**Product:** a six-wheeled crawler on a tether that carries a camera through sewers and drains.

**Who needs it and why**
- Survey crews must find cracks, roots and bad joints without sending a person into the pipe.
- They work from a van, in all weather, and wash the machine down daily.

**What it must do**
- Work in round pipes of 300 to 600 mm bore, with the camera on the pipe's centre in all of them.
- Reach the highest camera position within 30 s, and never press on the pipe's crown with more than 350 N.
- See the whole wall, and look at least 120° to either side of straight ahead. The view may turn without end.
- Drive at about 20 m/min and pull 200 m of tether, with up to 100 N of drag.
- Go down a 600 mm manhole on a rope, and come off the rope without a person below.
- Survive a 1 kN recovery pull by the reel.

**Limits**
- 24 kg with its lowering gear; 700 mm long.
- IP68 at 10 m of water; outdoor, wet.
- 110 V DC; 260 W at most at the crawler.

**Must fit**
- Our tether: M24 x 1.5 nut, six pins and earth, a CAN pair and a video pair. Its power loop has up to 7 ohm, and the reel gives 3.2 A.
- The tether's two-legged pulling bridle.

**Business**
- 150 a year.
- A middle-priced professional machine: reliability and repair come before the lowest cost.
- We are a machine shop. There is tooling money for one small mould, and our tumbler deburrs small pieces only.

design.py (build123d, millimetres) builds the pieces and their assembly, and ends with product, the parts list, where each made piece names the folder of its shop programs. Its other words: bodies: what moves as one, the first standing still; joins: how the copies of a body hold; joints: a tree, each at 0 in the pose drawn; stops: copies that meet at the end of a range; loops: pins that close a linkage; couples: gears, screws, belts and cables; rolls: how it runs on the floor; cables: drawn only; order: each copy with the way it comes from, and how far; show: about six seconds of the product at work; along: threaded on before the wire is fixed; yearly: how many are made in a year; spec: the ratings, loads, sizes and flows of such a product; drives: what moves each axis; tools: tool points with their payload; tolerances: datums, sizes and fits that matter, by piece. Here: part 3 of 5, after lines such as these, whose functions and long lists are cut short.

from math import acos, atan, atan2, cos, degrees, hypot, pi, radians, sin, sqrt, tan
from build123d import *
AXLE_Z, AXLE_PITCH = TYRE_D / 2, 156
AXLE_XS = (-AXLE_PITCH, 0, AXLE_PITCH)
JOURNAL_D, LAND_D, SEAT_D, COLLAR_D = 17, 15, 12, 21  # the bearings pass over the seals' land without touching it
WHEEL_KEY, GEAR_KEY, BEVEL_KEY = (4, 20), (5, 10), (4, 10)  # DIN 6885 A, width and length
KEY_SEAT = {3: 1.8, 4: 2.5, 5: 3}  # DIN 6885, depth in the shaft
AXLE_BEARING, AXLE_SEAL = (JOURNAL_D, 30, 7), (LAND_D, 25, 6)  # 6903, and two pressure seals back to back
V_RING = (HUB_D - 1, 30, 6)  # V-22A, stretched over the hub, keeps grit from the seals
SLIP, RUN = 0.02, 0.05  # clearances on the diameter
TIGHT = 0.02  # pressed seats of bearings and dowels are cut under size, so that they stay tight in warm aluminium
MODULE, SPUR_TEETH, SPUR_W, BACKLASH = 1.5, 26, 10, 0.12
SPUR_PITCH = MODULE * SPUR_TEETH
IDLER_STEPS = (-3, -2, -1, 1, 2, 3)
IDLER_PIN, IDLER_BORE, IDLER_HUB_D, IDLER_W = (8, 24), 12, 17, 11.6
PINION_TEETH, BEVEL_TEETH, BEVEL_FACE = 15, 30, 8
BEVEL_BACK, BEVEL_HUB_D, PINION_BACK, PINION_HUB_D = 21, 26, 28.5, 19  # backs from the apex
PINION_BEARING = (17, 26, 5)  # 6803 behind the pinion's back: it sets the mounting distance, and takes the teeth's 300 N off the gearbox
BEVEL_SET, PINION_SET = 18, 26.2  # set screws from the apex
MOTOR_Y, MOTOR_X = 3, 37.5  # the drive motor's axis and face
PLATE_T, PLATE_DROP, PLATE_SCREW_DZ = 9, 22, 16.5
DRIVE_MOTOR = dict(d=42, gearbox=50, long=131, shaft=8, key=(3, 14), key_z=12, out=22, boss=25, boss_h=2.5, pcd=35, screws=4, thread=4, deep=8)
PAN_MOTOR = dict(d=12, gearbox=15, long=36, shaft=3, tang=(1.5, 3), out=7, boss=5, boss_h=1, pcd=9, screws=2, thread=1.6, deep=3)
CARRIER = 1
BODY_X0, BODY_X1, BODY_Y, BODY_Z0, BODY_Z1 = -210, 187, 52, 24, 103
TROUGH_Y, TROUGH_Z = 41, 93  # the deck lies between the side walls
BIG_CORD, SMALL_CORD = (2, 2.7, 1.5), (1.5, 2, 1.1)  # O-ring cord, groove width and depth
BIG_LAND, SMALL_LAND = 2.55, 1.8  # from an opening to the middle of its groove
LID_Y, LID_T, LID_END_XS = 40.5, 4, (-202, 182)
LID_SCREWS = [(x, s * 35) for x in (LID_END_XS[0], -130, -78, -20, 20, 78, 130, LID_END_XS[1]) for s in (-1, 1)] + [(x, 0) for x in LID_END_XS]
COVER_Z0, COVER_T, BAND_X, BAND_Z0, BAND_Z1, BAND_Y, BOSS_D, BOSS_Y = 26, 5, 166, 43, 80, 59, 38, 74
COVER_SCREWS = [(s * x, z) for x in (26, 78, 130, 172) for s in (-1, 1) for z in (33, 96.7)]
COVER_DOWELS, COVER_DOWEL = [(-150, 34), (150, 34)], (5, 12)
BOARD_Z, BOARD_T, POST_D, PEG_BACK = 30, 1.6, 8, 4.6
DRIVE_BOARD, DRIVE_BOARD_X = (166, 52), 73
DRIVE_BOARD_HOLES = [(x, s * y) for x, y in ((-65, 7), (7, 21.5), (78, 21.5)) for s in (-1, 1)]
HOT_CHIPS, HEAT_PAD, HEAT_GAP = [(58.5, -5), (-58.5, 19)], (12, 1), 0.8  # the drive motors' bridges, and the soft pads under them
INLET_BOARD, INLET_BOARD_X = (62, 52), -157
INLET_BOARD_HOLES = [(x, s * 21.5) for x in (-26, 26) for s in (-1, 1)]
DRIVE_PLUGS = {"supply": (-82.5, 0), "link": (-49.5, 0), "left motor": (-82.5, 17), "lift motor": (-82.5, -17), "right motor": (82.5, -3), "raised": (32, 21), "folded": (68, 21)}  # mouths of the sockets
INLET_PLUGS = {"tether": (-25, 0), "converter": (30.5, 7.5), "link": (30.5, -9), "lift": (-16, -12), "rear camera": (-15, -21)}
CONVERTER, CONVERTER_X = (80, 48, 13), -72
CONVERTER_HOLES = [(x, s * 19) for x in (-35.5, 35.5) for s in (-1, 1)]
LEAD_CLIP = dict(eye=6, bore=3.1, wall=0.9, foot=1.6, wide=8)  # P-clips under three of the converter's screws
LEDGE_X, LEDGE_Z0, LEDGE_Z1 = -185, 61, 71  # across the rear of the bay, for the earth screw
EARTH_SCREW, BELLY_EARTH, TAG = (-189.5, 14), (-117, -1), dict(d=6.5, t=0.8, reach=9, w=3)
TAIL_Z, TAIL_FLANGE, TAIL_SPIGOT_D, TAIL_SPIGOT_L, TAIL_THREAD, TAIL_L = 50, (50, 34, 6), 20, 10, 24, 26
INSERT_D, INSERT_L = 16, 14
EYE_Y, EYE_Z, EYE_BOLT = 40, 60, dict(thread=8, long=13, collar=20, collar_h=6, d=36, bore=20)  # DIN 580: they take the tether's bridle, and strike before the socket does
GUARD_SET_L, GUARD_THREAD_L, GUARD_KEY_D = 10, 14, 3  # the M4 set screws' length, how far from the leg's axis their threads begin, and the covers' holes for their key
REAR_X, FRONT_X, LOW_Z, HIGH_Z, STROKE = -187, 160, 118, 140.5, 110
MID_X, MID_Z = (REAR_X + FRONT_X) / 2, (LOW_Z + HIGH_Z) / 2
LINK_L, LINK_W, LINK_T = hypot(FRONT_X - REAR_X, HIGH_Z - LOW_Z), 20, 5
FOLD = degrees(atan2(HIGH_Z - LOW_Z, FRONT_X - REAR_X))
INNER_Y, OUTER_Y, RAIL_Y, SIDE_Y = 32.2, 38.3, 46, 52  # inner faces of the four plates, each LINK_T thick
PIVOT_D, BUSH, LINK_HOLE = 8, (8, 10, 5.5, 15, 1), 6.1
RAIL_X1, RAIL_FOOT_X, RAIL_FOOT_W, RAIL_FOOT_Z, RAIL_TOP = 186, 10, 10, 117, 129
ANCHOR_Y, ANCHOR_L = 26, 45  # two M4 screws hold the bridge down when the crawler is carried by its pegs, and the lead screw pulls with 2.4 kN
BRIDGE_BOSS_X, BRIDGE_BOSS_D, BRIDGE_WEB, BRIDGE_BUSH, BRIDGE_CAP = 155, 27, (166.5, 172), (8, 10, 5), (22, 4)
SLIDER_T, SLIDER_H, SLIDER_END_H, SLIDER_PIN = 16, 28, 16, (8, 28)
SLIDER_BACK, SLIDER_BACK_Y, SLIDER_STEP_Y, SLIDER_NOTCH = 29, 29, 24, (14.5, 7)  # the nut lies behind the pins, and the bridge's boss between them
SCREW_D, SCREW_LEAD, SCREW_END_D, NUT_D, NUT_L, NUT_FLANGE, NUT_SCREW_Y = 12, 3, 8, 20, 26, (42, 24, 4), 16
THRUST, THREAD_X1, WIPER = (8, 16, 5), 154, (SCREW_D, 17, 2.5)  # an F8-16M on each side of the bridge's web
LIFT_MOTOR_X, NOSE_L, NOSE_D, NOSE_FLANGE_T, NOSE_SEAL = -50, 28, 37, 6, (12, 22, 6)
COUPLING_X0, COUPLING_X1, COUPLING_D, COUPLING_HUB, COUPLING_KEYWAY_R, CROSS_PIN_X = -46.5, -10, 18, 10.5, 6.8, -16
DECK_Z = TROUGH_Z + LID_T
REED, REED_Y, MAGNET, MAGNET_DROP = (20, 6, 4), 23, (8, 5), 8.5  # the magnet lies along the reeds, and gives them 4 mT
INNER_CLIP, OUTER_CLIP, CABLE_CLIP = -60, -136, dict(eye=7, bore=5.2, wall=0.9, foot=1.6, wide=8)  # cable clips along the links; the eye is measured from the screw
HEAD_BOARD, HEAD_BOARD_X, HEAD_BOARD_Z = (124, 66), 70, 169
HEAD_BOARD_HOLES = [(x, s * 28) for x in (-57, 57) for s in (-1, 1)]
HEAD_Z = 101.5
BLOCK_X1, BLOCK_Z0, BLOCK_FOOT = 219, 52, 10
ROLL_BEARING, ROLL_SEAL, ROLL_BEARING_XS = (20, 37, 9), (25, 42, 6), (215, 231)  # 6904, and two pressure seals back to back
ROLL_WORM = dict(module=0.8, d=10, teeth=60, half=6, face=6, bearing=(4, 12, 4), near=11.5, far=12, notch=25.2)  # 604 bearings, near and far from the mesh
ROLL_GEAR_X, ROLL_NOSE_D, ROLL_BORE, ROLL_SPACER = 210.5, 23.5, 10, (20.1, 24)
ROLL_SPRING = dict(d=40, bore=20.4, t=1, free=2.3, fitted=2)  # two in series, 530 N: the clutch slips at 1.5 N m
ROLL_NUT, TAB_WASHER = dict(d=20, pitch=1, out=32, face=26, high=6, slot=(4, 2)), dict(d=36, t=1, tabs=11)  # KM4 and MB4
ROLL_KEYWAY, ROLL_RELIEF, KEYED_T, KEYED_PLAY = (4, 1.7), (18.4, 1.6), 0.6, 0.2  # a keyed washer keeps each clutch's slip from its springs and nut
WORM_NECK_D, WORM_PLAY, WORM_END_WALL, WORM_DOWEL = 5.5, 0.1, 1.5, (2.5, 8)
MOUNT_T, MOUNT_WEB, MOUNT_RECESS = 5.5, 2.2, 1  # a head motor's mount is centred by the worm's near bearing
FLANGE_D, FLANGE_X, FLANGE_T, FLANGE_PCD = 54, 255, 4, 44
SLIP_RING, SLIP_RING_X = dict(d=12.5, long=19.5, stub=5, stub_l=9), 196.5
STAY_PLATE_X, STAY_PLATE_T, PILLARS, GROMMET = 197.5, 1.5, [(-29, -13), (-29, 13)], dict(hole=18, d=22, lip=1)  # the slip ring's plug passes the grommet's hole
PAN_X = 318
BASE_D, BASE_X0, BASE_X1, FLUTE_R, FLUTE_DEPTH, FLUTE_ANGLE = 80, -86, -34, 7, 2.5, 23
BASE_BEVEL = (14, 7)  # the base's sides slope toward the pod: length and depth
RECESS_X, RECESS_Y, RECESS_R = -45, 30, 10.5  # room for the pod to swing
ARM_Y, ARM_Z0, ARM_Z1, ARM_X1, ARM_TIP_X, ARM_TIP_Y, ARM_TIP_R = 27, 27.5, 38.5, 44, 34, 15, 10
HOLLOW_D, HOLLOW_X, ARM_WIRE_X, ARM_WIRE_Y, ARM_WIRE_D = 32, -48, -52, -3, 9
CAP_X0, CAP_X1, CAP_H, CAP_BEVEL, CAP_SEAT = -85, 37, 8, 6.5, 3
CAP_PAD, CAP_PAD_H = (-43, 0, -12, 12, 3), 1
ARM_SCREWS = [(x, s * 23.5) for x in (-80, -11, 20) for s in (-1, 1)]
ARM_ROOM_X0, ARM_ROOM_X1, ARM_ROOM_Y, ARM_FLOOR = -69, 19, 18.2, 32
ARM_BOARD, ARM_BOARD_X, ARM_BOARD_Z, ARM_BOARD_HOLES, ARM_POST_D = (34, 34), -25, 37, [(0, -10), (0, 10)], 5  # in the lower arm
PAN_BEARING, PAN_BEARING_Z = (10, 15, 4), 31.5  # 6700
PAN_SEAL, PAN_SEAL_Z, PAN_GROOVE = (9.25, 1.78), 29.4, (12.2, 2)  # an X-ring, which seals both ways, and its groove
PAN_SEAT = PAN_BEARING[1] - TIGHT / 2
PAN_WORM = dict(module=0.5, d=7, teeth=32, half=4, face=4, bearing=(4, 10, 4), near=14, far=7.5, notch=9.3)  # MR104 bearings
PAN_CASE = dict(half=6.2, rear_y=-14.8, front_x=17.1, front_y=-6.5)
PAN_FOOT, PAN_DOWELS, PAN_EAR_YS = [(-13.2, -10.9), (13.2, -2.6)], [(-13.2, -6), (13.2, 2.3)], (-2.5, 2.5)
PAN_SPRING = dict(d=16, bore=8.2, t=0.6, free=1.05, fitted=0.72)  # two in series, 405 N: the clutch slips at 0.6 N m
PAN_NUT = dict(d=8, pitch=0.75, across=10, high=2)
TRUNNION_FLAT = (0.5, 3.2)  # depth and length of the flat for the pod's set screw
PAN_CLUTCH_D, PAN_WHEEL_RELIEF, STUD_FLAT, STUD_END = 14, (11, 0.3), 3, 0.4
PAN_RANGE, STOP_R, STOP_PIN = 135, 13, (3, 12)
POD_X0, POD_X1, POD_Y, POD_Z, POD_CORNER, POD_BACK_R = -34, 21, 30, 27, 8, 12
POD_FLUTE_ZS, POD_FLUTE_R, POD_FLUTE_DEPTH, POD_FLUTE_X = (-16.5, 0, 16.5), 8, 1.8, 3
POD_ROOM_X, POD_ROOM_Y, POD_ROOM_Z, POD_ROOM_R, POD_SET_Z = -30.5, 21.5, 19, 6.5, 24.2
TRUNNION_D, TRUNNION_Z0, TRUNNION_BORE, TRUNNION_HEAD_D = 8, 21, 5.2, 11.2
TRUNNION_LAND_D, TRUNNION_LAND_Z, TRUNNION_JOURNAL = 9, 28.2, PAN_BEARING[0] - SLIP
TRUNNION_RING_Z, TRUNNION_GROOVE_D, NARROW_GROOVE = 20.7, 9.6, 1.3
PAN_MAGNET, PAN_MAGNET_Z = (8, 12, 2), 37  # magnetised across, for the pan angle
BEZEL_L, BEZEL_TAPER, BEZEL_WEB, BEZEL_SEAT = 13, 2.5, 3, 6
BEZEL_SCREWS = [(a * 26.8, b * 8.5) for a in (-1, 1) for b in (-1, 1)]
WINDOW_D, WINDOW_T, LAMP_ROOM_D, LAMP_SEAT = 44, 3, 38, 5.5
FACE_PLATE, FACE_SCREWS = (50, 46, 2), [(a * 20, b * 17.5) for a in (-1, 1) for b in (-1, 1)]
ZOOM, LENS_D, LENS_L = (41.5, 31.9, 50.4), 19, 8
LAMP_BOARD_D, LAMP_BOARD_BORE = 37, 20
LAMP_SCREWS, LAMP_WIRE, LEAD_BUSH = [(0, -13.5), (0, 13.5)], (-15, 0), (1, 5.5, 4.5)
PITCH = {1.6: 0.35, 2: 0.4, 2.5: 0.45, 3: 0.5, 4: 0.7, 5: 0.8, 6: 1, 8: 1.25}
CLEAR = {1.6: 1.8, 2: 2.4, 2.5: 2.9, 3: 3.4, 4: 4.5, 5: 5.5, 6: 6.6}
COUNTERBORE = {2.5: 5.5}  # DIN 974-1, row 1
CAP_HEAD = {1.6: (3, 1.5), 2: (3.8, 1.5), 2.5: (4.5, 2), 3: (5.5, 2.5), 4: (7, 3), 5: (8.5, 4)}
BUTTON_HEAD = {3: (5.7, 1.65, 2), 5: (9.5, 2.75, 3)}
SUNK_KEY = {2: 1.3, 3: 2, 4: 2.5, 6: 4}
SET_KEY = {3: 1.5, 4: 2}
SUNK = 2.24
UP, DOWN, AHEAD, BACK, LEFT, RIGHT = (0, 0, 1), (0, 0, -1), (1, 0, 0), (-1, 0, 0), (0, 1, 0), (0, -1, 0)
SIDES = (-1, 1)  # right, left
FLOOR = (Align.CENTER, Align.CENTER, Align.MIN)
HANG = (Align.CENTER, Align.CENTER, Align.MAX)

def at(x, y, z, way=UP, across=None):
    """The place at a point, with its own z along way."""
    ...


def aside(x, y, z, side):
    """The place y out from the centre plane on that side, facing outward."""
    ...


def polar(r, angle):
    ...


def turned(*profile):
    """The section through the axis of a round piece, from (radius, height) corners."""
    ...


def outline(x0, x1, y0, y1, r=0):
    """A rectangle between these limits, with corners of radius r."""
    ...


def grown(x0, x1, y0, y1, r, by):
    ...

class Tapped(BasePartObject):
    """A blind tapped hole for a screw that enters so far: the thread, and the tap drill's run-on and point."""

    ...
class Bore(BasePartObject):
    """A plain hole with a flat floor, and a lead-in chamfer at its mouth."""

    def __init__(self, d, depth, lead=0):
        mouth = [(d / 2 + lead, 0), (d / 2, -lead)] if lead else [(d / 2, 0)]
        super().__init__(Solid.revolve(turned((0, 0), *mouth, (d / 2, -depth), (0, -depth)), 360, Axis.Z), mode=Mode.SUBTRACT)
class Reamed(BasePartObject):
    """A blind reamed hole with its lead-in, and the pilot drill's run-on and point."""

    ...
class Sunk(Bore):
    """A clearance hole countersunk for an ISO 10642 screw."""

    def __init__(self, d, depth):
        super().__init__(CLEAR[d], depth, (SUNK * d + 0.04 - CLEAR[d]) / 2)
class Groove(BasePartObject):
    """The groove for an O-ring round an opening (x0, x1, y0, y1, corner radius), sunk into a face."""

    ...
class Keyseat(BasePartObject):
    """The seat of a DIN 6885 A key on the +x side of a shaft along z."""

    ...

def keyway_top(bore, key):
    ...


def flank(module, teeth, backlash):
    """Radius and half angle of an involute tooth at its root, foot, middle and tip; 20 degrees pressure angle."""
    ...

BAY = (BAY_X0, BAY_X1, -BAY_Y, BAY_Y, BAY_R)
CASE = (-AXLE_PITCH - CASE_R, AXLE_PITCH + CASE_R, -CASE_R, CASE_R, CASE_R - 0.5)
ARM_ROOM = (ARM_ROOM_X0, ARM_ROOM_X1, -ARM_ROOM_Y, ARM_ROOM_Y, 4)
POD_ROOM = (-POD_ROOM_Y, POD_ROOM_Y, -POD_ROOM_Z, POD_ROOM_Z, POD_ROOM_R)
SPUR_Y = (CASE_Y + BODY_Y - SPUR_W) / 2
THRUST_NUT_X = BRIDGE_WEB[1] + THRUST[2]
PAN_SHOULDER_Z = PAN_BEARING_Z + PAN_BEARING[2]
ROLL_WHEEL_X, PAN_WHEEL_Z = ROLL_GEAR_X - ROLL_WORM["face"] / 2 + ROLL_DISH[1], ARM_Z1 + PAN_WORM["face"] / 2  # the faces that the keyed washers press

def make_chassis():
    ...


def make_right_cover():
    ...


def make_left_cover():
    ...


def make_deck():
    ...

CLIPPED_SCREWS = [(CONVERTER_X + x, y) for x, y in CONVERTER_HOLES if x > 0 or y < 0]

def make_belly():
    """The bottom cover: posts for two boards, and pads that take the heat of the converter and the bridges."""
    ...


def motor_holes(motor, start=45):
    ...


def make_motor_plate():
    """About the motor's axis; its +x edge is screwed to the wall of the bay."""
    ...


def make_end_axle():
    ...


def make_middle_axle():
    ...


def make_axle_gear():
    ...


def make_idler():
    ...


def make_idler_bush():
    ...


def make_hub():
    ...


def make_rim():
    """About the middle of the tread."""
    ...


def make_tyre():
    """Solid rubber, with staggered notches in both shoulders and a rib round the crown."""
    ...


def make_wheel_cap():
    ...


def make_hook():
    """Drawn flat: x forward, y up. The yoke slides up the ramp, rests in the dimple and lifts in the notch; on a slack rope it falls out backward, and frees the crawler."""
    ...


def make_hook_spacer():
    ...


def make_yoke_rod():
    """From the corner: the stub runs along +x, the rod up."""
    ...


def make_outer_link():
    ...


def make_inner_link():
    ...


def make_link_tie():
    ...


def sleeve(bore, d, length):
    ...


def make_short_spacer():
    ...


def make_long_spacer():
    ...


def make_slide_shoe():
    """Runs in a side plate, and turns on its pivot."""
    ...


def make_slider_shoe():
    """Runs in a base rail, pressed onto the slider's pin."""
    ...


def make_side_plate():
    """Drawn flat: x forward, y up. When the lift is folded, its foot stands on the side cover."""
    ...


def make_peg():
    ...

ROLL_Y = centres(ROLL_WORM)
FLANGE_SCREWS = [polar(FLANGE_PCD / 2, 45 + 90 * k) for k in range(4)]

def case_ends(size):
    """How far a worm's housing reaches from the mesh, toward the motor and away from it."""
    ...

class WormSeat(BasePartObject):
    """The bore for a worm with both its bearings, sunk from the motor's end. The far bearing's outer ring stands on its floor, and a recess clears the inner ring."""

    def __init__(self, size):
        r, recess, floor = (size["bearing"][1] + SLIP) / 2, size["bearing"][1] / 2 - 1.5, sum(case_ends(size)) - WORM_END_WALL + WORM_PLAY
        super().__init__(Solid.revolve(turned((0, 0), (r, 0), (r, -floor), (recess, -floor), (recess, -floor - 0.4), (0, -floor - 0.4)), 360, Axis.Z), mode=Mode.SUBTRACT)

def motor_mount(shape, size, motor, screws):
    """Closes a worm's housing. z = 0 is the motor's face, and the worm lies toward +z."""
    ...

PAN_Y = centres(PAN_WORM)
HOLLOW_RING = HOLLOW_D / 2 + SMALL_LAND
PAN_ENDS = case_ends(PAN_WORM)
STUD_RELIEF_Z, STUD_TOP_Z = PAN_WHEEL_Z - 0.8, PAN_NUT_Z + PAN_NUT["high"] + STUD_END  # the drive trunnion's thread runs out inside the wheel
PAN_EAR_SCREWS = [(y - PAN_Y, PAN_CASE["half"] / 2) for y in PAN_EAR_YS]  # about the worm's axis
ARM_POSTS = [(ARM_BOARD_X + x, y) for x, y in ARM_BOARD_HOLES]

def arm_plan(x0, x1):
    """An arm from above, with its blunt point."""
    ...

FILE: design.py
def make_fork():
    seat = FLANGE_X + FLANGE_T - PAN_X
    with BuildPart() as fork:
        with BuildSketch(Plane.YZ.offset(BASE_X0)) as base:
            Circle(BASE_D / 2)
            with Locations(*[polar(BASE_D / 2 + FLUTE_R - FLUTE_DEPTH, a + k * FLUTE_ANGLE) for a in (0, 180) for k in (-1, 0, 1)]):
                Circle(FLUTE_R, mode=Mode.SUBTRACT)
            Rectangle(BASE_D, 2 * ARM_Z1, mode=Mode.INTERSECT)
            Rectangle(2 * ARM_Y, 2 * ARM_Z1)
            fillet([v for v in base.vertices() if abs(abs(v.X) - ARM_Y) < 0.01 and abs(v.Y) < ARM_Z1 - 1], 6.5)
        extrude(amount=BASE_X1 - BASE_X0)
        with BuildSketch():
            Polygon((BASE_X1 - BASE_BEVEL[0], BASE_D / 2), (BASE_X1, BASE_D / 2 - BASE_BEVEL[1]), (BASE_X1, BASE_D / 2), align=None)
            mirror(about=Plane.XZ)
        extrude(amount=ARM_Z1, both=True, mode=Mode.SUBTRACT)
        extrude(Plane.YZ.offset(RECESS_X) * outline(-RECESS_Y, RECESS_Y, -ARM_Z0, ARM_Z0, RECESS_R), BASE_X1 - RECESS_X, mode=Mode.SUBTRACT)
        for s in SIDES:
            extrude(Plane.XY.offset(s * ARM_Z0) * arm_plan(BASE_X0, ARM_X1), s * (ARM_Z1 - ARM_Z0))
        with Locations(at(BASE_X0, 0, 0, BACK)):
            Bore(FLANGE_D, seat - BASE_X0, 0.5)
            Bore(HOLLOW_D, HOLLOW_X - BASE_X0)
        with BuildSketch(Plane.YZ.offset(seat)):
            Circle(HOLLOW_RING + SMALL_CORD[1] / 2)
            Circle(HOLLOW_RING - SMALL_CORD[1] / 2, mode=Mode.SUBTRACT)
        extrude(amount=SMALL_CORD[2], mode=Mode.SUBTRACT)
        with Locations(*[at(seat, y, z, BACK) for y, z in FLANGE_SCREWS]):
            Tapped(3, 10 - FLANGE_T)
        for s in SIDES:
            with Locations(at(0, 0, s * ARM_Z1, (0, 0, s))):
                Groove(ARM_ROOM, SMALL_CORD)
                Bore(20, ARM_Z1 - PAN_SHOULDER_Z)
                Bore(PAN_SEAT, ARM_Z1 - PAN_BEARING_Z)
                Bore(PAN_BEARING[1] - 2, ARM_Z1 - PAN_BEARING_Z + 0.2)  # clears the inner ring
                Bore(TRUNNION_LAND_D + 0.2, ARM_Z1 - ARM_Z0)
                with Locations(*ARM_SCREWS[:2]):
                    Tapped(2.5, 8 - CAP_SEAT)
                with Locations(*ARM_SCREWS[2:]):
                    Tapped(2.5, 8 - CAP_SEAT)
                    Bore(2.5 - PITCH[2.5], ARM_Z1 - ARM_Z0)
            with Locations((0, 0, s * PAN_SEAL_Z)):
                Cylinder(PAN_GROOVE[0] / 2, PAN_GROOVE[1], mode=Mode.SUBTRACT)
        with BuildSketch(Plane.XY.offset(ARM_FLOOR)) as bed:  # for the pan motor and the worm's housing
            add(outline(ARM_ROOM_X0, 0.5 - PAN_ENDS[0], ARM_WIRE_Y - ARM_WIRE_D / 2 - 1, ARM_ROOM_Y))
            add(outline(ARM_ROOM_X0, PAN_ENDS[1] + 2, PAN_Y - 7, ARM_ROOM_Y))
            Circle(PAN_WORM["notch"] - 0.5, mode=Mode.SUBTRACT)
            fillet(bed.vertices(), 2.8)
        extrude(amount=ARM_Z1 - ARM_FLOOR, mode=Mode.SUBTRACT)
        with BuildSketch(Plane.XY.offset(-ARM_BOARD_Z)) as pocket:  # for the arm board
            add(outline(ARM_ROOM_X0, 0, -ARM_ROOM_Y, ARM_ROOM_Y, 2.8))
        extrude(amount=ARM_BOARD_Z - ARM_Z1, mode=Mode.SUBTRACT)
        with BuildSketch(Plane.XY.offset(-ARM_BOARD_Z)):
            add(pocket.sketch_local)
            with Locations(*ARM_POSTS):
                Circle(ARM_POST_D / 2, mode=Mode.SUBTRACT)
        extrude(amount=ARM_BOARD_Z - PAN_SHOULDER_Z, mode=Mode.SUBTRACT)
        with Locations(*[at(x, y, -ARM_BOARD_Z, DOWN) for x, y in ARM_POSTS]):
            Tapped(2, 6 - BOARD_T)
        with Locations(at(ARM_WIRE_X, ARM_WIRE_Y, ARM_Z1), at(ARM_WIRE_X, 0, -ARM_Z1, DOWN)):
            Bore(ARM_WIRE_D, ARM_Z1 - HOLLOW_D / 2 + 8)
        with Locations(*[(x, y, ARM_Z1) for x, y in PAN_FOOT]):
            Tapped(2.5, 8 - CAP_SEAT)
        with Locations(*[(x, y, ARM_Z1) for x, y in PAN_DOWELS]):
            Reamed(WORM_DOWEL[0] + SLIP, WORM_DOWEL[1] / 2 + 0.3, 0.2)
        with Locations((-STOP_R, 0, ARM_Z1)):
            Bore(STOP_PIN[0] + SLIP, ARM_Z1 - ARM_Z0)  # bonding the pin seals this hole
    return fork.part


def make_fork_cover():
    with BuildPart() as cover:
        extrude(arm_plan(CAP_X0, CAP_X1), CAP_H)
        top = cover.faces().sort_by(Axis.Z)[-1].edges()
        chamfer(top.sort_by(Axis.X)[1:], CAP_BEVEL)
        extrude(Plane.XY.offset(CAP_H) * outline(*CAP_PAD), CAP_PAD_H)
        extrude(outline(*ARM_ROOM), CAP_H - 1.5, mode=Mode.SUBTRACT)
        Cylinder(PAN_NUT["across"] / 2, CAP_H - 1.5 + STUD_END, align=FLOOR, mode=Mode.SUBTRACT)  # clears the drive trunnion's end
        with Locations(*[(x, y, CAP_H) for x, y in ARM_SCREWS]):
            Bore(5.2, CAP_H - CAP_SEAT)
            Bore(CLEAR[2.5], CAP_H)
    return cover.part


def make_pan_bracket():
    """z = 0 is the arm's face and the worm's axis. It houses the worm's bearings, and is dowelled to the arm on both sides of the wheel."""
    case, half, notch = PAN_CASE, PAN_CASE["half"], PAN_WORM["notch"]
    with BuildPart() as bracket:
        extrude(outline(-PAN_ENDS[0], PAN_ENDS[1], PAN_Y - half, PAN_Y + half), half, both=True)
        with BuildSketch() as feet:
            Polygon((-PAN_ENDS[0], case["rear_y"]), (-notch, case["rear_y"]), (-notch, 0), (notch, 0), (notch, case["front_y"]), (case["front_x"], case["front_y"]),
                    (case["front_x"], PAN_Y - half), (PAN_ENDS[1], PAN_Y + half), (-PAN_ENDS[0], PAN_Y + half), align=None)
            fillet([v for v in feet.vertices() if v.Y < -1], 1)
        extrude(amount=half)
        Cylinder(notch, 2 * half, mode=Mode.SUBTRACT)  # room for the wheel
        with Locations(at(-PAN_ENDS[0], PAN_Y, 0, BACK)):
            WormSeat(PAN_WORM)
        with Locations(*[at(-PAN_ENDS[0], PAN_Y + dy, z, BACK) for dy, z in PAN_EAR_SCREWS]):
            Tapped(2, 10 - MOUNT_T)
        with Locations(*[(x, y, half) for x, y in PAN_FOOT]):
            Bore(COUNTERBORE[2.5], half - CAP_SEAT)
            Bore(CLEAR[2.5], half)
        with Locations(*[(x, y, half) for x, y in PAN_DOWELS]):
            Bore(WORM_DOWEL[0] - TIGHT / 2, half)
    return bracket.part


def make_pan_mount():
    half = PAN_CASE["half"]
    return motor_mount(outline(PAN_EAR_SCREWS[0][0] - 2.5, half, -half, half, 1), PAN_WORM, PAN_MOTOR, PAN_EAR_SCREWS)


def trunnion(nose, head):
    """Stepped, so that the flat for the pod's set screw passes clear of the seal, and the seal's land clear of the bearing. z is the distance from the head's axis."""
    land, journal = TRUNNION_LAND_D / 2, TRUNNION_JOURNAL / 2
    with BuildPart() as pin:
        revolve(turned(*nose, (TRUNNION_D / 2, POD_Z), (land, TRUNNION_LAND_Z), (land, PAN_BEARING_Z), (journal, PAN_BEARING_Z + journal - land), (journal, PAN_SHOULDER_Z),
                       (TRUNNION_HEAD_D / 2, PAN_SHOULDER_Z), *head))
        with Locations((TRUNNION_D / 2, 0, POD_SET_Z)):
            Box(2 * TRUNNION_FLAT[0], TRUNNION_D, TRUNNION_FLAT[1], mode=Mode.SUBTRACT)
    return pin.part


def make_drive_trunnion():
    """The worm wheel is clamped against its collar; its end is threaded M8 x 0.75, with a flat for the keyed washer."""
    r, head, plate, stud = TRUNNION_D / 2, TRUNNION_HEAD_D / 2, PAN_CLUTCH_D / 2, PAN_NUT["d"] / 2
    under, collar, top = PAN_SHOULDER_Z + 0.2, PAN_WHEEL_Z - PAN_WORM["face"], STUD_TOP_Z
    low, high = STUD_RELIEF_Z - NARROW_GROOVE / 2, STUD_RELIEF_Z + NARROW_GROOVE / 2
    with BuildPart() as pin:
        add(trunnion([(0, TRUNNION_Z0), (r - 0.4, TRUNNION_Z0), (r, TRUNNION_Z0 + 0.4)],
                     [(head, under), (plate, under), (plate, collar), (stud, collar), (stud, low), (stud - 0.6, low), (stud - 0.6, high), (stud, high), (stud, top - 0.3), (stud - 0.3, top), (0, top)]))
        extrude(Plane.XY.offset(STUD_RELIEF_Z) * outline(STUD_FLAT, stud, -stud, stud), top - STUD_RELIEF_Z, mode=Mode.SUBTRACT)
    return pin.part


def make_cable_trunnion():
    """Its bore passes the plugs of the pod's leads, and its outer end carries the ring magnet."""
    r, head, bore, spigot, top = TRUNNION_D / 2, TRUNNION_HEAD_D / 2, TRUNNION_BORE / 2, (PAN_MAGNET[0] - 0.1) / 2, PAN_MAGNET_Z + PAN_MAGNET[2]
    return trunnion([(bore, POD_ROOM_Z + 0.4), (bore + 0.4, POD_ROOM_Z), (r - 0.4, POD_ROOM_Z), (r, POD_ROOM_Z + 0.9)],
                    [(head, PAN_MAGNET_Z), (spigot, PAN_MAGNET_Z), (spigot, top), (bore + 0.4, top), (bore, top - 0.4)])


def make_pod():
    flute_y = POD_Y + POD_FLUTE_R - POD_FLUTE_DEPTH
    with BuildPart() as pod:
        extrude(Plane.YZ.offset(POD_X0) * outline(-POD_Y, POD_Y, -POD_Z, POD_Z, POD_CORNER), POD_X1 - POD_X0)
        extrude(outline(POD_X0, POD_X1 + 2 * POD_BACK_R, -POD_Y, POD_Y, POD_BACK_R), POD_Z, both=True, mode=Mode.INTERSECT)
        flute = Solid.revolve(Face(Wire([Edge.make_three_point_arc((POD_FLUTE_R, 0, 0), (POD_FLUTE_R * cos(pi / 4), 0, POD_FLUTE_R * sin(pi / 4)), (0, 0, POD_FLUTE_R)),
                                         *Wire.make_polygon([(0, 0, POD_FLUTE_R), (0, 0, 2 * POD_X0), (POD_FLUTE_R, 0, 2 * POD_X0), (POD_FLUTE_R, 0, 0)], close=False).edges()])), 360, Axis.Z)
        with Locations(*[at(POD_FLUTE_X, s * flute_y, z, AHEAD, UP) for s in SIDES for z in POD_FLUTE_ZS]):
            add(flute, mode=Mode.SUBTRACT)
        extrude(Plane.YZ.offset(POD_ROOM_X) * outline(*POD_ROOM), POD_X1 - POD_ROOM_X, mode=Mode.SUBTRACT)
        with Locations(at(POD_X1, 0, 0, AHEAD)):
            Groove(POD_ROOM, SMALL_CORD)
            with Locations(*BEZEL_SCREWS):
                Tapped(2, 10 - BEZEL_SEAT)
            with GridLocations(0, 2 * POD_SET_Z, 1, 2):
                Bore(3, POD_X1)  # M3
                Bore(3.2, POD_X1 - 11)
        with Locations((0, 0, POD_Z)):
            Bore(TRUNNION_D + SLIP, POD_Z - TRUNNION_Z0 + 0.7, 0.3)
        with Locations(at(0, 0, -POD_Z, DOWN)):
            Bore(TRUNNION_D + SLIP, POD_Z - POD_ROOM_Z, 0.3)
        with Locations((0, 0, -TRUNNION_RING_Z)):
            Cylinder(TRUNNION_GROOVE_D / 2, NARROW_GROOVE, mode=Mode.SUBTRACT)  # the O-ring lies here before the trunnion comes, and meets only its cone
        with BuildSketch(Plane.XY.offset(POD_Z)):
            SlotArc(Edge.make_circle(STOP_R, start_angle=180 - PAN_RANGE, end_angle=180 + PAN_RANGE), STOP_PIN[0] + 0.6)
        extrude(amount=-2.5, mode=Mode.SUBTRACT)
    return pod.part


WINDOW_Z = BEZEL_L - WINDOW_T - 0.1
WINDOW_RING = LAMP_ROOM_D / 2 + 1.9


def make_bezel():
    """x to the left, y up, z forward. Its web carries the zoom block behind and the lamp board in front."""
    section = (-POD_Y, POD_Y, -POD_Z, POD_Z, POD_CORNER)
    with BuildPart() as bezel:
        extrude(outline(*section), BEZEL_WEB)
        extrude(Plane.XY.offset(BEZEL_WEB) * outline(*section), BEZEL_L - BEZEL_WEB, taper=degrees(atan2(BEZEL_TAPER, BEZEL_L - BEZEL_WEB)))
        with Locations((0, 0, BEZEL_L)):
            Bore(WINDOW_D + 0.2, BEZEL_L - WINDOW_Z)
            Bore(LAMP_ROOM_D, BEZEL_L - LAMP_SEAT)
            Bore(LENS_D + 0.2, BEZEL_L)
            with Locations(*FACE_SCREWS):
                Tapped(2, 6 - FACE_PLATE[2])
        with BuildSketch(Plane.XY.offset(WINDOW_Z)):
            Circle(WINDOW_D / 2 + 0.1)
            Circle(WINDOW_RING - 0.9, mode=Mode.SUBTRACT)
        extrude(amount=-SMALL_CORD[2], mode=Mode.SUBTRACT)
        with BuildSketch(Plane.XY.offset(BEZEL_SEAT)):
            with Locations(*[(y * 1.1, z) for y, z in BEZEL_SCREWS]):
                SlotCenterToCenter(0.2 * BEZEL_SCREWS[-1][0], 4.4)
        extrude(amount=BEZEL_L, mode=Mode.SUBTRACT)
        with Locations(*[(y, z, BEZEL_SEAT) for y, z in BEZEL_SCREWS], *[(y, z, LAMP_SEAT) for y, z in LAMP_SCREWS]):
            Bore(CLEAR[2], BEZEL_SEAT)
        with Locations((*LAMP_WIRE, LAMP_SEAT)):
            Bore(LEAD_BUSH[1], LAMP_SEAT)
    return bezel.part

def make_face_plate():
    with BuildPart() as plate:
        with BuildSketch():
            RectangleRounded(*FACE_PLATE[:2], 5)
            Circle(LAMP_ROOM_D / 2, mode=Mode.SUBTRACT)
        extrude(amount=FACE_PLATE[2])
        with Locations(*[(y, z, FACE_PLATE[2]) for y, z in FACE_SCREWS]):
            Sunk(2, FACE_PLATE[2])
    return plate.part


# ================================================================ Circuit boards, bare
def board(size, holes, pegged=(), screw=3):
    """pegged: the mouths of lying Micro-Fit sockets, whose pegs go through the board."""
    with BuildPart() as card:
        with BuildSketch():
            RectangleRounded(*size, 3)
            with Locations(*holes):
                Circle(screw / 2 + 0.1, mode=Mode.SUBTRACT)
            for x, y in pegged:
                with Locations((x - PEG_BACK if x > 0 else x + PEG_BACK, y)):
                    Circle(1.5, mode=Mode.SUBTRACT)
        extrude(amount=BOARD_T)
    return card.part


def make_drive_board():
    return board(DRIVE_BOARD, DRIVE_BOARD_HOLES, [DRIVE_PLUGS[name] for name in ("supply", "left motor", "lift motor", "right motor")])


def make_inlet_board():
    return board(INLET_BOARD, INLET_BOARD_HOLES, [INLET_PLUGS["converter"]])


def make_head_board():
    return board(HEAD_BOARD, HEAD_BOARD_HOLES)


def make_arm_board():
    return board(ARM_BOARD, ARM_BOARD_HOLES, screw=2)


def make_lamp_board():
    with BuildPart() as card:
        with BuildSketch():
            Circle(LAMP_BOARD_D / 2)
            Circle(LAMP_BOARD_BORE / 2, mode=Mode.SUBTRACT)
            with Locations(*LAMP_SCREWS):
                Circle(1.1, mode=Mode.SUBTRACT)
        extrude(amount=BOARD_T)
    return card.part


# ================================================================ Bought parts
class Socket(BasePartObject):
    """A hexagon socket, sunk from the place."""

    def __init__(self, across, depth):
        super().__init__(Solid.extrude(Face(Wire.make_polygon([polar(across / sqrt(3), 60 * k) for k in range(6)])), (0, 0, -depth)), mode=Mode.SUBTRACT)


def shank(d, length):
    return [(0, -length), (0.39 * d, -length), (d / 2, 0.11 * d - length)]


def cap_screw(d, length):
    head, key = CAP_HEAD[d]
    with BuildPart() as screw:
        revolve(turned(*shank(d, length), (d / 2, 0), (head / 2, 0), (head / 2, 0.9 * d), (head / 2 - 0.1 * d, d), (0, d)))
        with Locations((0, 0, d)):
            Socket(key, 0.55 * d)
    return screw.part


def button_screw(d, length):
    head, high, key = BUTTON_HEAD[d]
    with BuildPart() as screw:
        with BuildSketch(Plane.XZ):
            with BuildLine():
                Polyline((0.38 * d, high), (0, high), *shank(d, length), (d / 2, 0), (head / 2, 0), (head / 2, 0.15 * high))
                RadiusArc((head / 2, 0.15 * high), (0.38 * d, high), -1.1 * d)
            make_face()
        revolve()
        with Locations((0, 0, high)):
            Socket(key, 0.6 * high)
    return screw.part


def sunk_screw(d, length):
    with BuildPart() as screw:
        revolve(turned(*shank(d, length), (d / 2, (1 - SUNK) * d / 2), (SUNK * d / 2, 0), (0, 0)))
        Socket(SUNK_KEY[d], 0.44 * d)
    return screw.part


def set_screw(d, length):
    with BuildPart() as screw:
        revolve(turned(*shank(d, length), (d / 2, 0), (0, 0)))
        Socket(SET_KEY[d], 0.39 * length)
    return screw.part


def shoulder_screw(length):
    """ISO 7379, 8 mm shoulder, M6; z = 0 is the end of the shoulder."""
    with BuildPart() as screw:
        revolve(turned(*shank(6, 11), (3, -2.6), (2.3, -2.6), (2.3, 0), (3.75, 0), (PIVOT_D / 2 - 0.015, 0.25), (PIVOT_D / 2 - 0.015, length), (6.5, length), (6.5, length + 5), (6, length + 5.5), (0, length + 5.5)))
        with Locations((0, 0, length + 5.5)):
            Socket(4, 3.3)
    return screw.part


def hexagon(across, height, bore):
    with BuildPart() as nut:
        with BuildSketch():
            RegularPolygon(across / 2, 6, major_radius=False)
            Circle(bore / 2, mode=Mode.SUBTRACT)
        extrude(amount=height)
    return nut.part


def dowel(d, length):
    with BuildPart() as pin:
        Cylinder(d / 2, length, align=FLOOR)
        chamfer(pin.edges().filter_by(GeomType.CIRCLE), 0.1 * d)
    return pin.part


def parallel_key(key):
    """Stands on the floor of its seat, x outward, z along the shaft."""
    with BuildPart() as bar:
        with BuildSketch(Plane.YZ):
            SlotOverall(key[1], key[0], rotation=90)
        extrude(amount=key[0])
    return bar.part


def ring_split(size):
    return size[0] + 0.32 * (size[1] - size[0])


def inner_ring(size):
    return sleeve(size[0], ring_split(size), size[2])


def outer_ring(size):
    """With its balls and both shields."""
    r, shield, out, w = ring_split(size) / 2 + 0.1, size[1] / 2 - 0.16 * (size[1] - size[0]), size[1] / 2, size[2]
    with BuildPart() as ring:
        revolve(turned((r, 0.3), (shield, 0.3), (shield, 0), (out, 0), (out, w), (shield, w), (shield, w - 0.3), (r, w - 0.3)))
    return ring.part


def lip_seal(size):
    r, h, w = size[0] / 2, (size[1] - size[0]) / 2, size[2]
    section = [(0.9, 0), (1, 0.1), (1, 1), (0.75, 1), (0.72, 0.28), (0.4, 0.28), (0.45, 0.9), (0.25, 0.95), (-0.03, 0.72), (0.22, 0.28), (0.25, 0)]
    with BuildPart() as seal:
        revolve(turned(*[(r + a * h, b * w) for a, b in section]))
    return seal.part


def v_ring():
    """Its lip presses on z = 0."""
    r, out, w = V_RING[0] / 2, V_RING[1] / 2, V_RING[2]
    with BuildPart() as ring:
        revolve(turned((r, 1.6), (r + 1, 1.6), (out - 0.3, -0.15), (out, 0.4), (r + 1.6, 2.6), (out, 2.9), (out - 0.8, w), (r, w)))
    return ring.part


def x_ring():
    """Four lobes, as the groove presses them onto the shaft."""
    half = PAN_SEAL[1] / 2
    with BuildPart() as ring:
        with BuildSketch(Plane.XZ) as section, Locations(((TRUNNION_LAND_D + PAN_GROOVE[0]) / 4, 0)):
            Rectangle(1.5 * half, 1.5 * half)
            with GridLocations(1.2 * half, 1.2 * half, 2, 2):
                Circle(0.4 * half)
        revolve(section.sketch)
    return ring.part


def grommet():
    """z = 0 is the back of its plate; its bore grips the slip ring."""
    r, hole, out, lip = SLIP_RING["d"] / 2 - 0.1, GROMMET["hole"] / 2, GROMMET["d"] / 2, GROMMET["lip"]
    with BuildPart() as ring:
        revolve(turned((r, -lip), (out, -lip), (out, 0), (hole, 0), (hole, STAY_PLATE_T), (out, STAY_PLATE_T), (out, STAY_PLATE_T + lip), (r, STAY_PLATE_T + lip)))
    return ring.part


def end_cap():
    with BuildPart() as cap:
        Cylinder(BRIDGE_CAP[0] / 2, BRIDGE_CAP[1], align=FLOOR)
        with Locations(at(0, 0, 0, DOWN)):
            Bore(BRIDGE_CAP[0] - 3, BRIDGE_CAP[1] - 1.5)
    return cap.part


def eye_bolt():
    """Its ring stands in the plane of y and z."""
    wire = (EYE_BOLT["d"] - EYE_BOLT["bore"]) / 4
    with BuildPart() as bolt:
        revolve(turned(*shank(EYE_BOLT["thread"], EYE_BOLT["long"]), (EYE_BOLT["thread"] / 2, 0), (EYE_BOLT["collar"] / 2, 0), (EYE_BOLT["collar"] / 2, 2.5), (wire + 1, EYE_BOLT["collar_h"]), (0, EYE_BOLT["collar_h"])))
        with Locations(at(0, 0, EYE_BOLT["d"] / 2 + 0.5, AHEAD, UP)):
            Torus(EYE_BOLT["d"] / 2 - wire, wire)
    return bolt.part


def earth_tag():
    """Its tail points along x."""
    with BuildPart() as tag:
        with BuildSketch():
            Circle(TAG["d"] / 2)
            add(outline(0, TAG["reach"], -TAG["w"] / 2, TAG["w"] / 2))
            Circle(1.6, mode=Mode.SUBTRACT)
        extrude(amount=TAG["t"])
    return tag.part


def flanged_bush():
    bore, d, length, flange, t = BUSH
    with BuildPart() as bush:
        revolve(turned((bore / 2 + 0.025, t), (flange / 2, t), (flange / 2, 0), (d / 2, 0), (d / 2, t - length + 0.8), (d / 2 - 0.3, t - length), (bore / 2 + 0.025, t - length)))
    return bush.part


def o_ring(bore, cord):
    with BuildPart() as ring:
        Torus((bore + cord) / 2, cord / 2)
    return ring.part


def cord_path(opening, cord):
    return grown(*opening, BIG_LAND if cord == BIG_CORD else SMALL_LAND).outer_wire()


def laid_ring(opening, cord):
    """An O-ring as it lies in its groove; z = 0 is the face."""
    path = cord_path(opening, cord).moved(Pos(0, 0, -cord[2] / 2))
    with BuildPart() as ring:
        with BuildSketch(Plane(path @ 0, z_dir=path % 0)):
            Circle(cord[0] / 2)
        sweep(path=path)
    return ring.part


def gear_motor(size):
    """Gearbox, motor and end cap; the face lies on z = 0."""
    r, plug = size["d"] / 2, min(4.5, size["d"] / 8)
    cap = size["long"] - size["d"] / 3
    with BuildPart() as motor:
        revolve(turned((0, size["boss_h"]), (size["boss"] / 2, size["boss_h"]), (size["boss"] / 2, 0), (r, 0), (r, -size["gearbox"]), (r - 0.1, -size["gearbox"]), (r - 0.1, -cap), (0.9 * r, -cap), (0.9 * r, -size["long"]), (0, -size["long"])))
        with Locations((0, -0.4 * r, -size["long"])):
            Box(0.7 * r, 0.25 * r, plug, align=HANG)  # plug
        with Locations((0, 0, size["boss_h"])):
            Bore(size["shaft"] + 0.1, size["boss_h"] + size["deep"])
        with Locations((0, 0, -size["deep"])):
            Cylinder(size["shaft"] / 2 + CARRIER + RUN, CARRIER + RUN, align=FLOOR, mode=Mode.SUBTRACT)
        with Locations(*motor_holes(size)):
            Bore(size["thread"], size["deep"])
    return motor.part


def motor_shaft(size):
    """Its key, or one flat of its tang, faces +x."""
    with BuildPart() as shaft:
        revolve(turned((0, -size["deep"]), (size["shaft"] / 2, -size["deep"]), (size["shaft"] / 2, size["out"] - 0.3), (size["shaft"] / 2 - 0.3, size["out"]), (0, size["out"])))
        with Locations((0, 0, -size["deep"])):
            Cylinder(size["shaft"] / 2 + CARRIER, CARRIER, align=FLOOR)
        if "key" in size:
            with Locations((0, 0, size["key_z"])):
                Keyseat(size["shaft"], size["key"])
        else:
            with Locations((0, 0, size["out"])), GridLocations(size["tang"][0] + size["shaft"], 0, 2, 1):
                Box(size["shaft"], size["shaft"], size["tang"][1], align=HANG, mode=Mode.SUBTRACT)
    return shaft.part


def on_shaft(size):
    """The place of a motor's key."""
    return Pos(size["shaft"] / 2 - KEY_SEAT[size["key"][0]], 0, size["key_z"])


def bevel_gear(teeth, mate, bore, key, hub_d, back, set_at, first_gap, bearing=None):
    """A straight bevel gear with its apex at the origin and its back toward +z."""
    cone, reach = atan2(teeth, mate), MODULE * hypot(teeth, mate) / 2
    along, out = Vector(sin(cone), 0, cos(cone)), Vector(cos(cone), 0, -sin(cone))
    spot = lambda high, f=1: ((along * reach + out * high) * f)
    toe, tip, under = 1 - BEVEL_FACE / reach, spot(MODULE), spot(-1.7 * MODULE)
    virtual = teeth / cos(cone)
    sides = [(r, 180 / virtual - half) for r, half in flank(MODULE, virtual, 1.5 * BACKLASH)]
    sides.append((sides[-1][0] + 0.5, sides[-1][1] + 0.5))
    heel = [spot(polar(r, a)[0] - MODULE * virtual / 2) + Vector(0, hand * polar(r, a)[1], 0) for hand in SIDES for r, a in sides[::hand]]
    gap = Solid.make_loft([Wire.make_polygon([p * f for p in heel]) for f in (toe - 0.08, 1.08)], ruled=True)
    with BuildPart() as gear:
        revolve(turned((bore / 2, under.Z * toe), (under.X * toe, under.Z * toe), (tip.X * toe, tip.Z * toe), (tip.X, tip.Z), (under.X, under.Z), (hub_d / 2, under.Z), (hub_d / 2, back), (bore / 2, back)))
        with PolarLocations(0, teeth, first_gap):
            add(gap, mode=Mode.SUBTRACT)
        if bearing:
            revolve(turned((bore / 2, back), (bearing[0] / 2, back), (bearing[0] / 2, back + bearing[2]), (bore / 2, back + bearing[2])))
        extrude(outline(0, keyway_top(bore, key), -key[0] / 2, key[0] / 2), 2 * back, mode=Mode.SUBTRACT)
        with Locations(at(0, hub_d / 2, set_at, LEFT)):
            Bore(4, hub_d / 2)
    return gear.part


def lead_screw():
    """z = 0 is the rear end of the thread; the front end is threaded M8."""
    length, end, r = THREAD_X1 - COUPLING_X1, RAIL_X1 - BRIDGE_CAP[1] + 1 - COUPLING_X1, SCREW_END_D / 2
    with BuildPart() as screw:
        revolve(turned((0, -11.5), (r, -11.5), (r, 0), (SCREW_D / 2, 0), (SCREW_D / 2, length), (r, length), (r, end), (0, end)))
        with Locations(at(r, 0, CROSS_PIN_X - COUPLING_X1, AHEAD)):
            Bore(3, 2 * r)
    return screw.part


NUT_ENDS = [at(0, 0, NUT_FLANGE[2]), at(0, 0, NUT_FLANGE[2] - NUT_L, DOWN)]


def lead_nut():
    with BuildPart() as nut:
        with BuildSketch():
            RectangleRounded(*NUT_FLANGE[:2], 8)
            with GridLocations(2 * NUT_SCREW_Y, 0, 2, 1):
                Circle(CLEAR[4] / 2, mode=Mode.SUBTRACT)
        extrude(amount=NUT_FLANGE[2])
        Cylinder(NUT_D / 2, NUT_L - NUT_FLANGE[2], align=HANG)
        Cylinder(SCREW_D / 2 + 0.05, 2 * NUT_L, mode=Mode.SUBTRACT)
        with Locations(*NUT_ENDS):
            Bore(*WIPER[1:])
    return nut.part


def disc_spring(size):
    """DIN 2093, as its nut presses it; the outer edge stands on z = 0."""
    with BuildPart() as spring:
        revolve(turned((size["d"] / 2, 0), (size["d"] / 2, size["t"]), (size["bore"] / 2, size["fitted"]), (size["bore"] / 2, size["fitted"] - size["t"])))
    return spring.part


def thin_nut(size):
    return hexagon(size["across"], size["high"], size["d"])


def slotted_nut():
    """DIN 981; its chamfered face lies on z = 0, and one slot on +x."""
    bore, face, out, (wide, deep) = ROLL_NUT["d"] / 2, ROLL_NUT["face"] / 2, ROLL_NUT["out"] / 2, ROLL_NUT["slot"]
    with BuildPart() as nut:
        revolve(turned((bore, 0), (face, 0), (out, (out - face) * tan(radians(30))), (out, ROLL_NUT["high"]), (bore, ROLL_NUT["high"])))
        with PolarLocations(out, 4):
            Box(2 * deep, wide, ROLL_NUT["high"], align=FLOOR, mode=Mode.SUBTRACT)
    return nut.part


def tab_washer():
    """DIN 5406, under z = 0. On +x its inner tab lies in the shaft's keyway, and one outer tab is bent into a slot of the nut."""
    t, face, out, wide = TAB_WASHER["t"], ROLL_NUT["face"] / 2, TAB_WASHER["d"] / 2, ROLL_KEYWAY[0] - KEYED_PLAY
    inner, slot, rise = ROLL_NUT["d"] / 2 - ROLL_KEYWAY[1] + KEYED_PLAY, ROLL_NUT["out"] / 2 - ROLL_NUT["slot"][1] + KEYED_PLAY, (out - face) * tan(radians(25))
    tab = lambda *section: Solid.extrude(turned(*section).moved(Pos(0, -wide / 2, 0)), (0, wide, 0))
    with BuildPart() as washer:
        revolve(turned(((ROLL_NUT["d"] + RUN) / 2, -t), (face, -t), (face, 0), ((ROLL_NUT["d"] + RUN) / 2, 0)))
        add(tab((inner, -t), (slot + t, -t), (slot + t, out - slot), (slot, out - slot), (slot, 0), (inner, 0)))
        with Locations(*[Rot(0, 0, 360 * k / TAB_WASHER["tabs"]) for k in range(1, TAB_WASHER["tabs"])]):
            add(tab((face - t, -t), (face, -t), (out, rise - t), (out, rise), (face, 0), (face - t, 0)))
    return washer.part


def slip_ring_case():
    with BuildPart() as case:
        Cylinder(SLIP_RING["d"] / 2, SLIP_RING["long"], align=FLOOR)
        with Locations((0, 0, SLIP_RING["long"])):
            Bore(SLIP_RING["stub"] + 0.1, 12)
    return case.part


def pillar():
    length = BLOCK_X1 - STAY_PLATE_X - STAY_PLATE_T
    with BuildPart() as post:
        with BuildSketch():
            RegularPolygon(5.5 / 2, 6, major_radius=False)
        extrude(amount=length)
        Cylinder(1.5, 6, align=HANG)
        with Locations((0, 0, length)):
            Bore(3, 8)
    return post.part


def zoom_block():
    with BuildPart() as block:
        with BuildSketch():
            RectangleRounded(*ZOOM[:2], 2)
        extrude(amount=-ZOOM[2])
        Cylinder(LENS_D / 2, LENS_L, align=FLOOR)
        with Locations((0, 0, LENS_L)):
            Bore(LENS_D - 3, 0.8)
        with Locations(*LAMP_SCREWS):
            Bore(2, 5)
        with Locations((-ZOOM[0] / 2 + 3, 0, 0)):
            Box(12, ZOOM[1], 9, align=HANG, mode=Mode.SUBTRACT)  # beside the lens barrel
    return block.part


def converter():
    with BuildPart() as brick:
        with BuildSketch():
            RectangleRounded(*CONVERTER[:2], 3)
            with Locations(*CONVERTER_HOLES):
                Circle(1.7, mode=Mode.SUBTRACT)
        extrude(amount=BOARD_T)
        Box(CONVERTER[0] - 18, CONVERTER[1] - 4, CONVERTER[2], align=FLOOR)
    return brick.part


def tether_insert():
    with BuildPart() as insert:
        Cylinder(INSERT_D / 2 - 0.05, INSERT_L, align=FLOOR)
        with Locations((0, 0, INSERT_L)):
            with PolarLocations(4.2, 6):
                Cylinder(0.8, 8, align=FLOOR)
            Cylinder(0.8, 9.5, align=FLOOR)  # earth, which meets first
            with Locations((0, -6.5, 0)):
                Box(2.5, 2, 9, align=FLOOR)  # key
    return insert.part


def fitting(thread, length, across, dome, bore):
    """A gland, a valve or the sonde: thread below the seat, hexagon and cap above."""
    with BuildPart() as body:
        revolve(turned((0, -length), (thread / 2, -length), (thread / 2, 0), (across / 2 - 0.5, 0), (across / 2 - 0.5, dome - 2), (across / 2 - 2, dome), (0, dome)))
        with BuildSketch():
            RegularPolygon(across / 2, 6, major_radius=False)
        extrude(amount=4.6)
        if bore:
            Cylinder(bore / 2, 3 * dome, mode=Mode.SUBTRACT)
    return body.part


def rear_camera():
    with BuildPart() as camera:
        revolve(turned((0, -12), (5, -12), (5, 0), (10, 0), (10, 17), (9, 18), (4, 18), (4, 17), (0, 17)))
        with Locations((0, 0, 18)), PolarLocations(6.5, 3, 90):
            Bore(3, 0.6)  # LEDs
    return camera.part


def cable_clip(size):
    """A P-clip: its foot lies on z = 0, its eye runs along x."""
    r, half = size["bore"] / 2 + size["wall"], size["wide"] / 2
    with BuildPart() as clip:
        with BuildSketch(Plane.YZ):
            with Locations((size["eye"], r)):
                Circle(r)
            add(outline(-half, size["eye"], 0, size["foot"]))
            with Locations((size["eye"], r)):
                Circle(size["bore"] / 2, mode=Mode.SUBTRACT)
        extrude(amount=half, both=True)
        with Locations((0, 0, size["foot"])):
            Bore(CLEAR[3], size["foot"])
    return clip.part


def block(length, width, height):
    with BuildPart() as body:
        Box(length, width, height, align=FLOOR)
    return body.part


def disc(d, height):
    with BuildPart() as body:
        Cylinder(d / 2, height, align=FLOOR)
    return body.part


# ================================================================ Places
def flat(side, inner, t=LINK_T, x=0, z=0):
    """The place of a piece that is drawn flat, with its inner face that far from the centre plane."""
    return at(x, -inner if side < 0 else inner + t, z, RIGHT)


def pivots(x, y, z, outward=1):
    return [at(x, s * y, z, (0, s * outward, 0)) for s in SIDES]


def spots(place, points, z=0):
    return [place * Pos(x, y, z) for x, y in points]


def back_to_back(*places):
    """Pairs of lip seals with grease between them: the inner ones hold the hull's overpressure, the outer ones the water."""
    return [place * at(0, 0, 0, way) for way in (DOWN, UP) for place in places]


def rim_to_rim(place):
    """Two disc springs in series."""
    return [place * at(0, 0, 0, way) for way in (DOWN, UP)]


def journals(place, size):
    return [place * Pos(0, 0, z) for z in (-size["near"] - size["bearing"][2], size["far"])]


HALF_TURNS = [Rot(0, 0, 0), Rot(0, 0, 180)]  # the left drive is the right one turned round
AXLES = [at(x, 0, AXLE_Z, (0, s, 0), (-s, 0, 0)) for s in SIDES for x in AXLE_XS]
MIDDLE_AXLES, END_AXLES = AXLES[1::3], [AXLES[k] for k in (0, 2, 3, 5)]
IDLERS = [aside(k * SPUR_PITCH, SPUR_Y + SPUR_W / 2, AXLE_Z, s) * Rot(0, 0, k % 2 * 180 / SPUR_TEETH) for s in SIDES for k in IDLER_STEPS]
DRIVES = [turn * at(MOTOR_X, -MOTOR_Y, AXLE_Z, BACK, RIGHT) for turn in HALF_TURNS]
PINIONS = [turn * at(0, -MOTOR_Y, AXLE_Z, AHEAD) for turn in HALF_TURNS]
TAIL = at(BODY_X0, 0, TAIL_Z, BACK)
INNER_LINKS = [flat(s, INNER_Y, x=MID_X, z=MID_Z) * Rot(0, 0, FOLD) for s in SIDES]
OUTER_LINKS = [flat(s, OUTER_Y, x=MID_X, z=MID_Z) * Rot(0, 0, -FOLD) for s in SIDES]
CLIPS = [INNER_LINKS[1] * Location((INNER_CLIP, 0, LINK_T), 180), OUTER_LINKS[1] * Pos(OUTER_CLIP, 0, LINK_T)]
LEAD_CLIPS = [Location((x, y, BOARD_Z + BOARD_T), 0 if y > 0 else 180) for x, y in CLIPPED_SCREWS]
LIFT = at(LIFT_MOTOR_X, 0, LOW_Z, AHEAD)
SLIDER = at(FRONT_X, 0, LOW_Z, AHEAD)
LEAD_NUT = at(FRONT_X - SLIDER_BACK, 0, LOW_Z, BACK)
THRUSTS = [at(BRIDGE_WEB[0] - THRUST[2], 0, LOW_Z, AHEAD), at(THRUST_NUT_X, 0, LOW_Z, BACK)]
TAGS = [at(*EARTH_SCREW, LEDGE_Z0, DOWN, LEFT), at(*BELLY_EARTH, BOARD_Z, UP, RIGHT)]
HEAD_CARD = at(HEAD_BOARD_X, 0, HEAD_BOARD_Z, DOWN)
FRONT = at(BLOCK_X1, 0, 0, AHEAD)
ROLL_WORM_AT = Pos(ROLL_GEAR_X, ROLL_Y, HEAD_Z)
ROLL_SCREW, ROLL_MOUNT = ROLL_WORM_AT * at(0, 0, 0, DOWN, RIGHT), ROLL_WORM_AT * at(0, 0, case_ends(ROLL_WORM)[0] + MOUNT_T, DOWN)
HEAD = Pos(PAN_X, 0, HEAD_Z)
ARMS = [HEAD, HEAD * at(0, 0, 0, DOWN)]
PAN_WORM_AT = HEAD * Pos(0, PAN_Y, ARM_Z1)
PAN_SCREW, PAN_MOUNT = PAN_WORM_AT * at(0, 0, 0, AHEAD, RIGHT), PAN_WORM_AT * at(-PAN_ENDS[0] - MOUNT_T, 0, 0, AHEAD)
ARM_CARD = ARMS[1] * Pos(ARM_BOARD_X, 0, ARM_BOARD_Z)
NOSE = HEAD * at(POD_X1, 0, 0, AHEAD)
LINK_FACE = INNER_Y + LINK_T


def on_head_axis(x):
    return at(x, 0, HEAD_Z, AHEAD)


if __name__ == "__main__":
    tyre, rim, hub, wheel_cap, axle_gear, idler = make_tyre(), make_rim(), make_hub(), make_wheel_cap(), make_axle_gear(), make_idler()
    end_axle, middle_axle, motor_plate, hook, hook_spacer, yoke_rod = make_end_axle(), make_middle_axle(), make_motor_plate(), make_hook(), make_hook_spacer(), make_yoke_rod()
    inner_link, outer_link, link_tie, slide_shoe = make_inner_link(), make_outer_link(), make_link_tie(), make_slide_shoe()
    short_spacer, long_spacer, side_plate, peg, fork_cover = make_short_spacer(), make_long_spacer(), make_side_plate(), make_peg(), make_fork_cover()
    bevel_wheel = bevel_gear(BEVEL_TEETH, PINION_TEETH, SEAT_D, BEVEL_KEY, BEVEL_HUB_D, BEVEL_BACK, BEVEL_SET, 180 / BEVEL_TEETH)
    bevel_pinion = bevel_gear(PINION_TEETH, BEVEL_TEETH, DRIVE_MOTOR["shaft"] + SLIP, DRIVE_MOTOR["key"], PINION_HUB_D, PINION_BACK, PINION_SET, 180, PINION_BEARING)
    drive_motor, drive_shaft, axle_seal, pan_seal, bush = gear_motor(DRIVE_MOTOR), motor_shaft(DRIVE_MOTOR), lip_seal(AXLE_SEAL), x_ring(), flanged_bush()
    axle_inner, axle_outer, roll_inner, roll_outer = inner_ring(AXLE_BEARING), outer_ring(AXLE_BEARING), inner_ring(ROLL_BEARING), outer_ring(ROLL_BEARING)
    pan_inner, pan_outer, idler_bush = inner_ring(PAN_BEARING), outer_ring(PAN_BEARING), make_idler_bush()
    roll_worm_inner, roll_worm_outer, pan_worm_inner, pan_worm_outer = [ring(size["bearing"]) for size in (ROLL_WORM, PAN_WORM) for ring in (inner_ring, outer_ring)]
    lift_seal, roll_seal, grit_ring, wiper, tail_eye, tag = lip_seal(NOSE_SEAL), lip_seal(ROLL_SEAL), v_ring(), sleeve(*WIPER), eye_bolt(), earth_tag()
    shaft_washer, housing_washer = sleeve(THRUST[0], THRUST[1] - 0.2, 1.5), sleeve(THRUST[0] + 0.2, THRUST[1], THRUST[2] - 1.5)
    pinion_inner, pinion_outer, heat_pad = inner_ring(PINION_BEARING), outer_ring(PINION_BEARING), disc(*HEAT_PAD)
    wheel_key, gear_key, bevel_key, pinion_key = parallel_key(WHEEL_KEY), parallel_key(GEAR_KEY), parallel_key(BEVEL_KEY), parallel_key(DRIVE_MOTOR["key"])
    idler_pin, cover_dowel, slider_pin, worm_dowel = dowel(*IDLER_PIN), dowel(*COVER_DOWEL), dowel(*SLIDER_PIN), dowel(*WORM_DOWEL)
    bay_ring, case_ring, arm_ring = laid_ring(BAY, BIG_CORD), laid_ring(CASE, BIG_CORD), laid_ring(ARM_ROOM, SMALL_CORD)
    gland, valve, reed, standoff = fitting(12, 8, 14, 19, 5), fitting(8, 8, 11, 18, 0), block(*REED), pillar()
    long_pivot, middle_pivot, short_pivot, pivot_nut = shoulder_screw(20), shoulder_screw(16), shoulder_screw(8), hexagon(10, 5.2, 6)
    pivot_washer, sealing_washer, clip, slider_shoe = sleeve(8.4, 16, 1.6), sleeve(3.2, 6, 0.5), cable_clip(CABLE_CLIP), make_slider_shoe()
    lead_clip, roll_spring, pan_spring = cable_clip(LEAD_CLIP), disc_spring(ROLL_SPRING), disc_spring(PAN_SPRING)
    sunk = {size: sunk_screw(*size) for size in ((2, 6), (3, 8), (3, 10), (4, 12), (4, 20), (6, 16))}
    button = {size: button_screw(*size) for size in ((3, 6), (3, 8), (3, 10), (5, 12), (5, 20))}
    cap = {size: cap_screw(*size) for size in ((1.6, 4), (2, 6), (2, 10), (2.5, 8), (3, 8), (3, 10), (3, 12), (3, 35), (4, 12), (4, 14), (4, 16), (4, ANCHOR_L), (5, 12), (5, 16))}
    grub = {size: set_screw(*size) for size in ((3, 6), (4, 6), (4, GUARD_SET_L))}

    assembly = Compound(children=[
        Location() * make_chassis(),  # Chassis-1
        Location() * make_right_cover(),  # Right side cover-1
        Location() * make_left_cover(),  # Left side cover-1
        Pos(0, 0, TROUGH_Z) * make_deck(),  # Deck-1
        Pos(0, 0, BODY_Z0) * make_belly(),  # Belly cover-1
        *[aside(0, BODY_Y, AXLE_Z, s) * case_ring for s in SIDES],  # Gear case O-ring
        *[at(0, 0, z, way) * bay_ring for z, way in ((TROUGH_Z, UP), (BODY_Z0, DOWN))],  # Bay O-ring
        *[aside(x, BODY_Y + COVER_T, z, s) * sunk[4, 12] for s in SIDES for x, z in COVER_SCREWS],  # Side cover screw
        *[at(x, y, z, way) * sunk[4, 12] for z, way in ((DECK_Z, UP), (BODY_Z0 - LID_T, DOWN)) for x, y in LID_SCREWS],  # Lid screw
        *[aside(x, BODY_Y + 4 - COVER_DOWEL[1], z, s) * cover_dowel for s in SIDES for x, z in COVER_DOWELS],  # Cover dowel
        *[place * drive_motor for place in DRIVES],  # Drive motor
        *[place * Rot(0, 0, 180) * drive_shaft for place in DRIVES],  # Drive motor shaft
        *[place * Rot(0, 0, 180) * on_shaft(DRIVE_MOTOR) * pinion_key for place in DRIVES],  # Pinion key
        *[place * motor_plate for place in DRIVES],  # Motor plate
        *[spot * cap[4, 16] for place in DRIVES for spot in spots(place, motor_holes(DRIVE_MOTOR), PLATE_T)],  # Drive motor screw
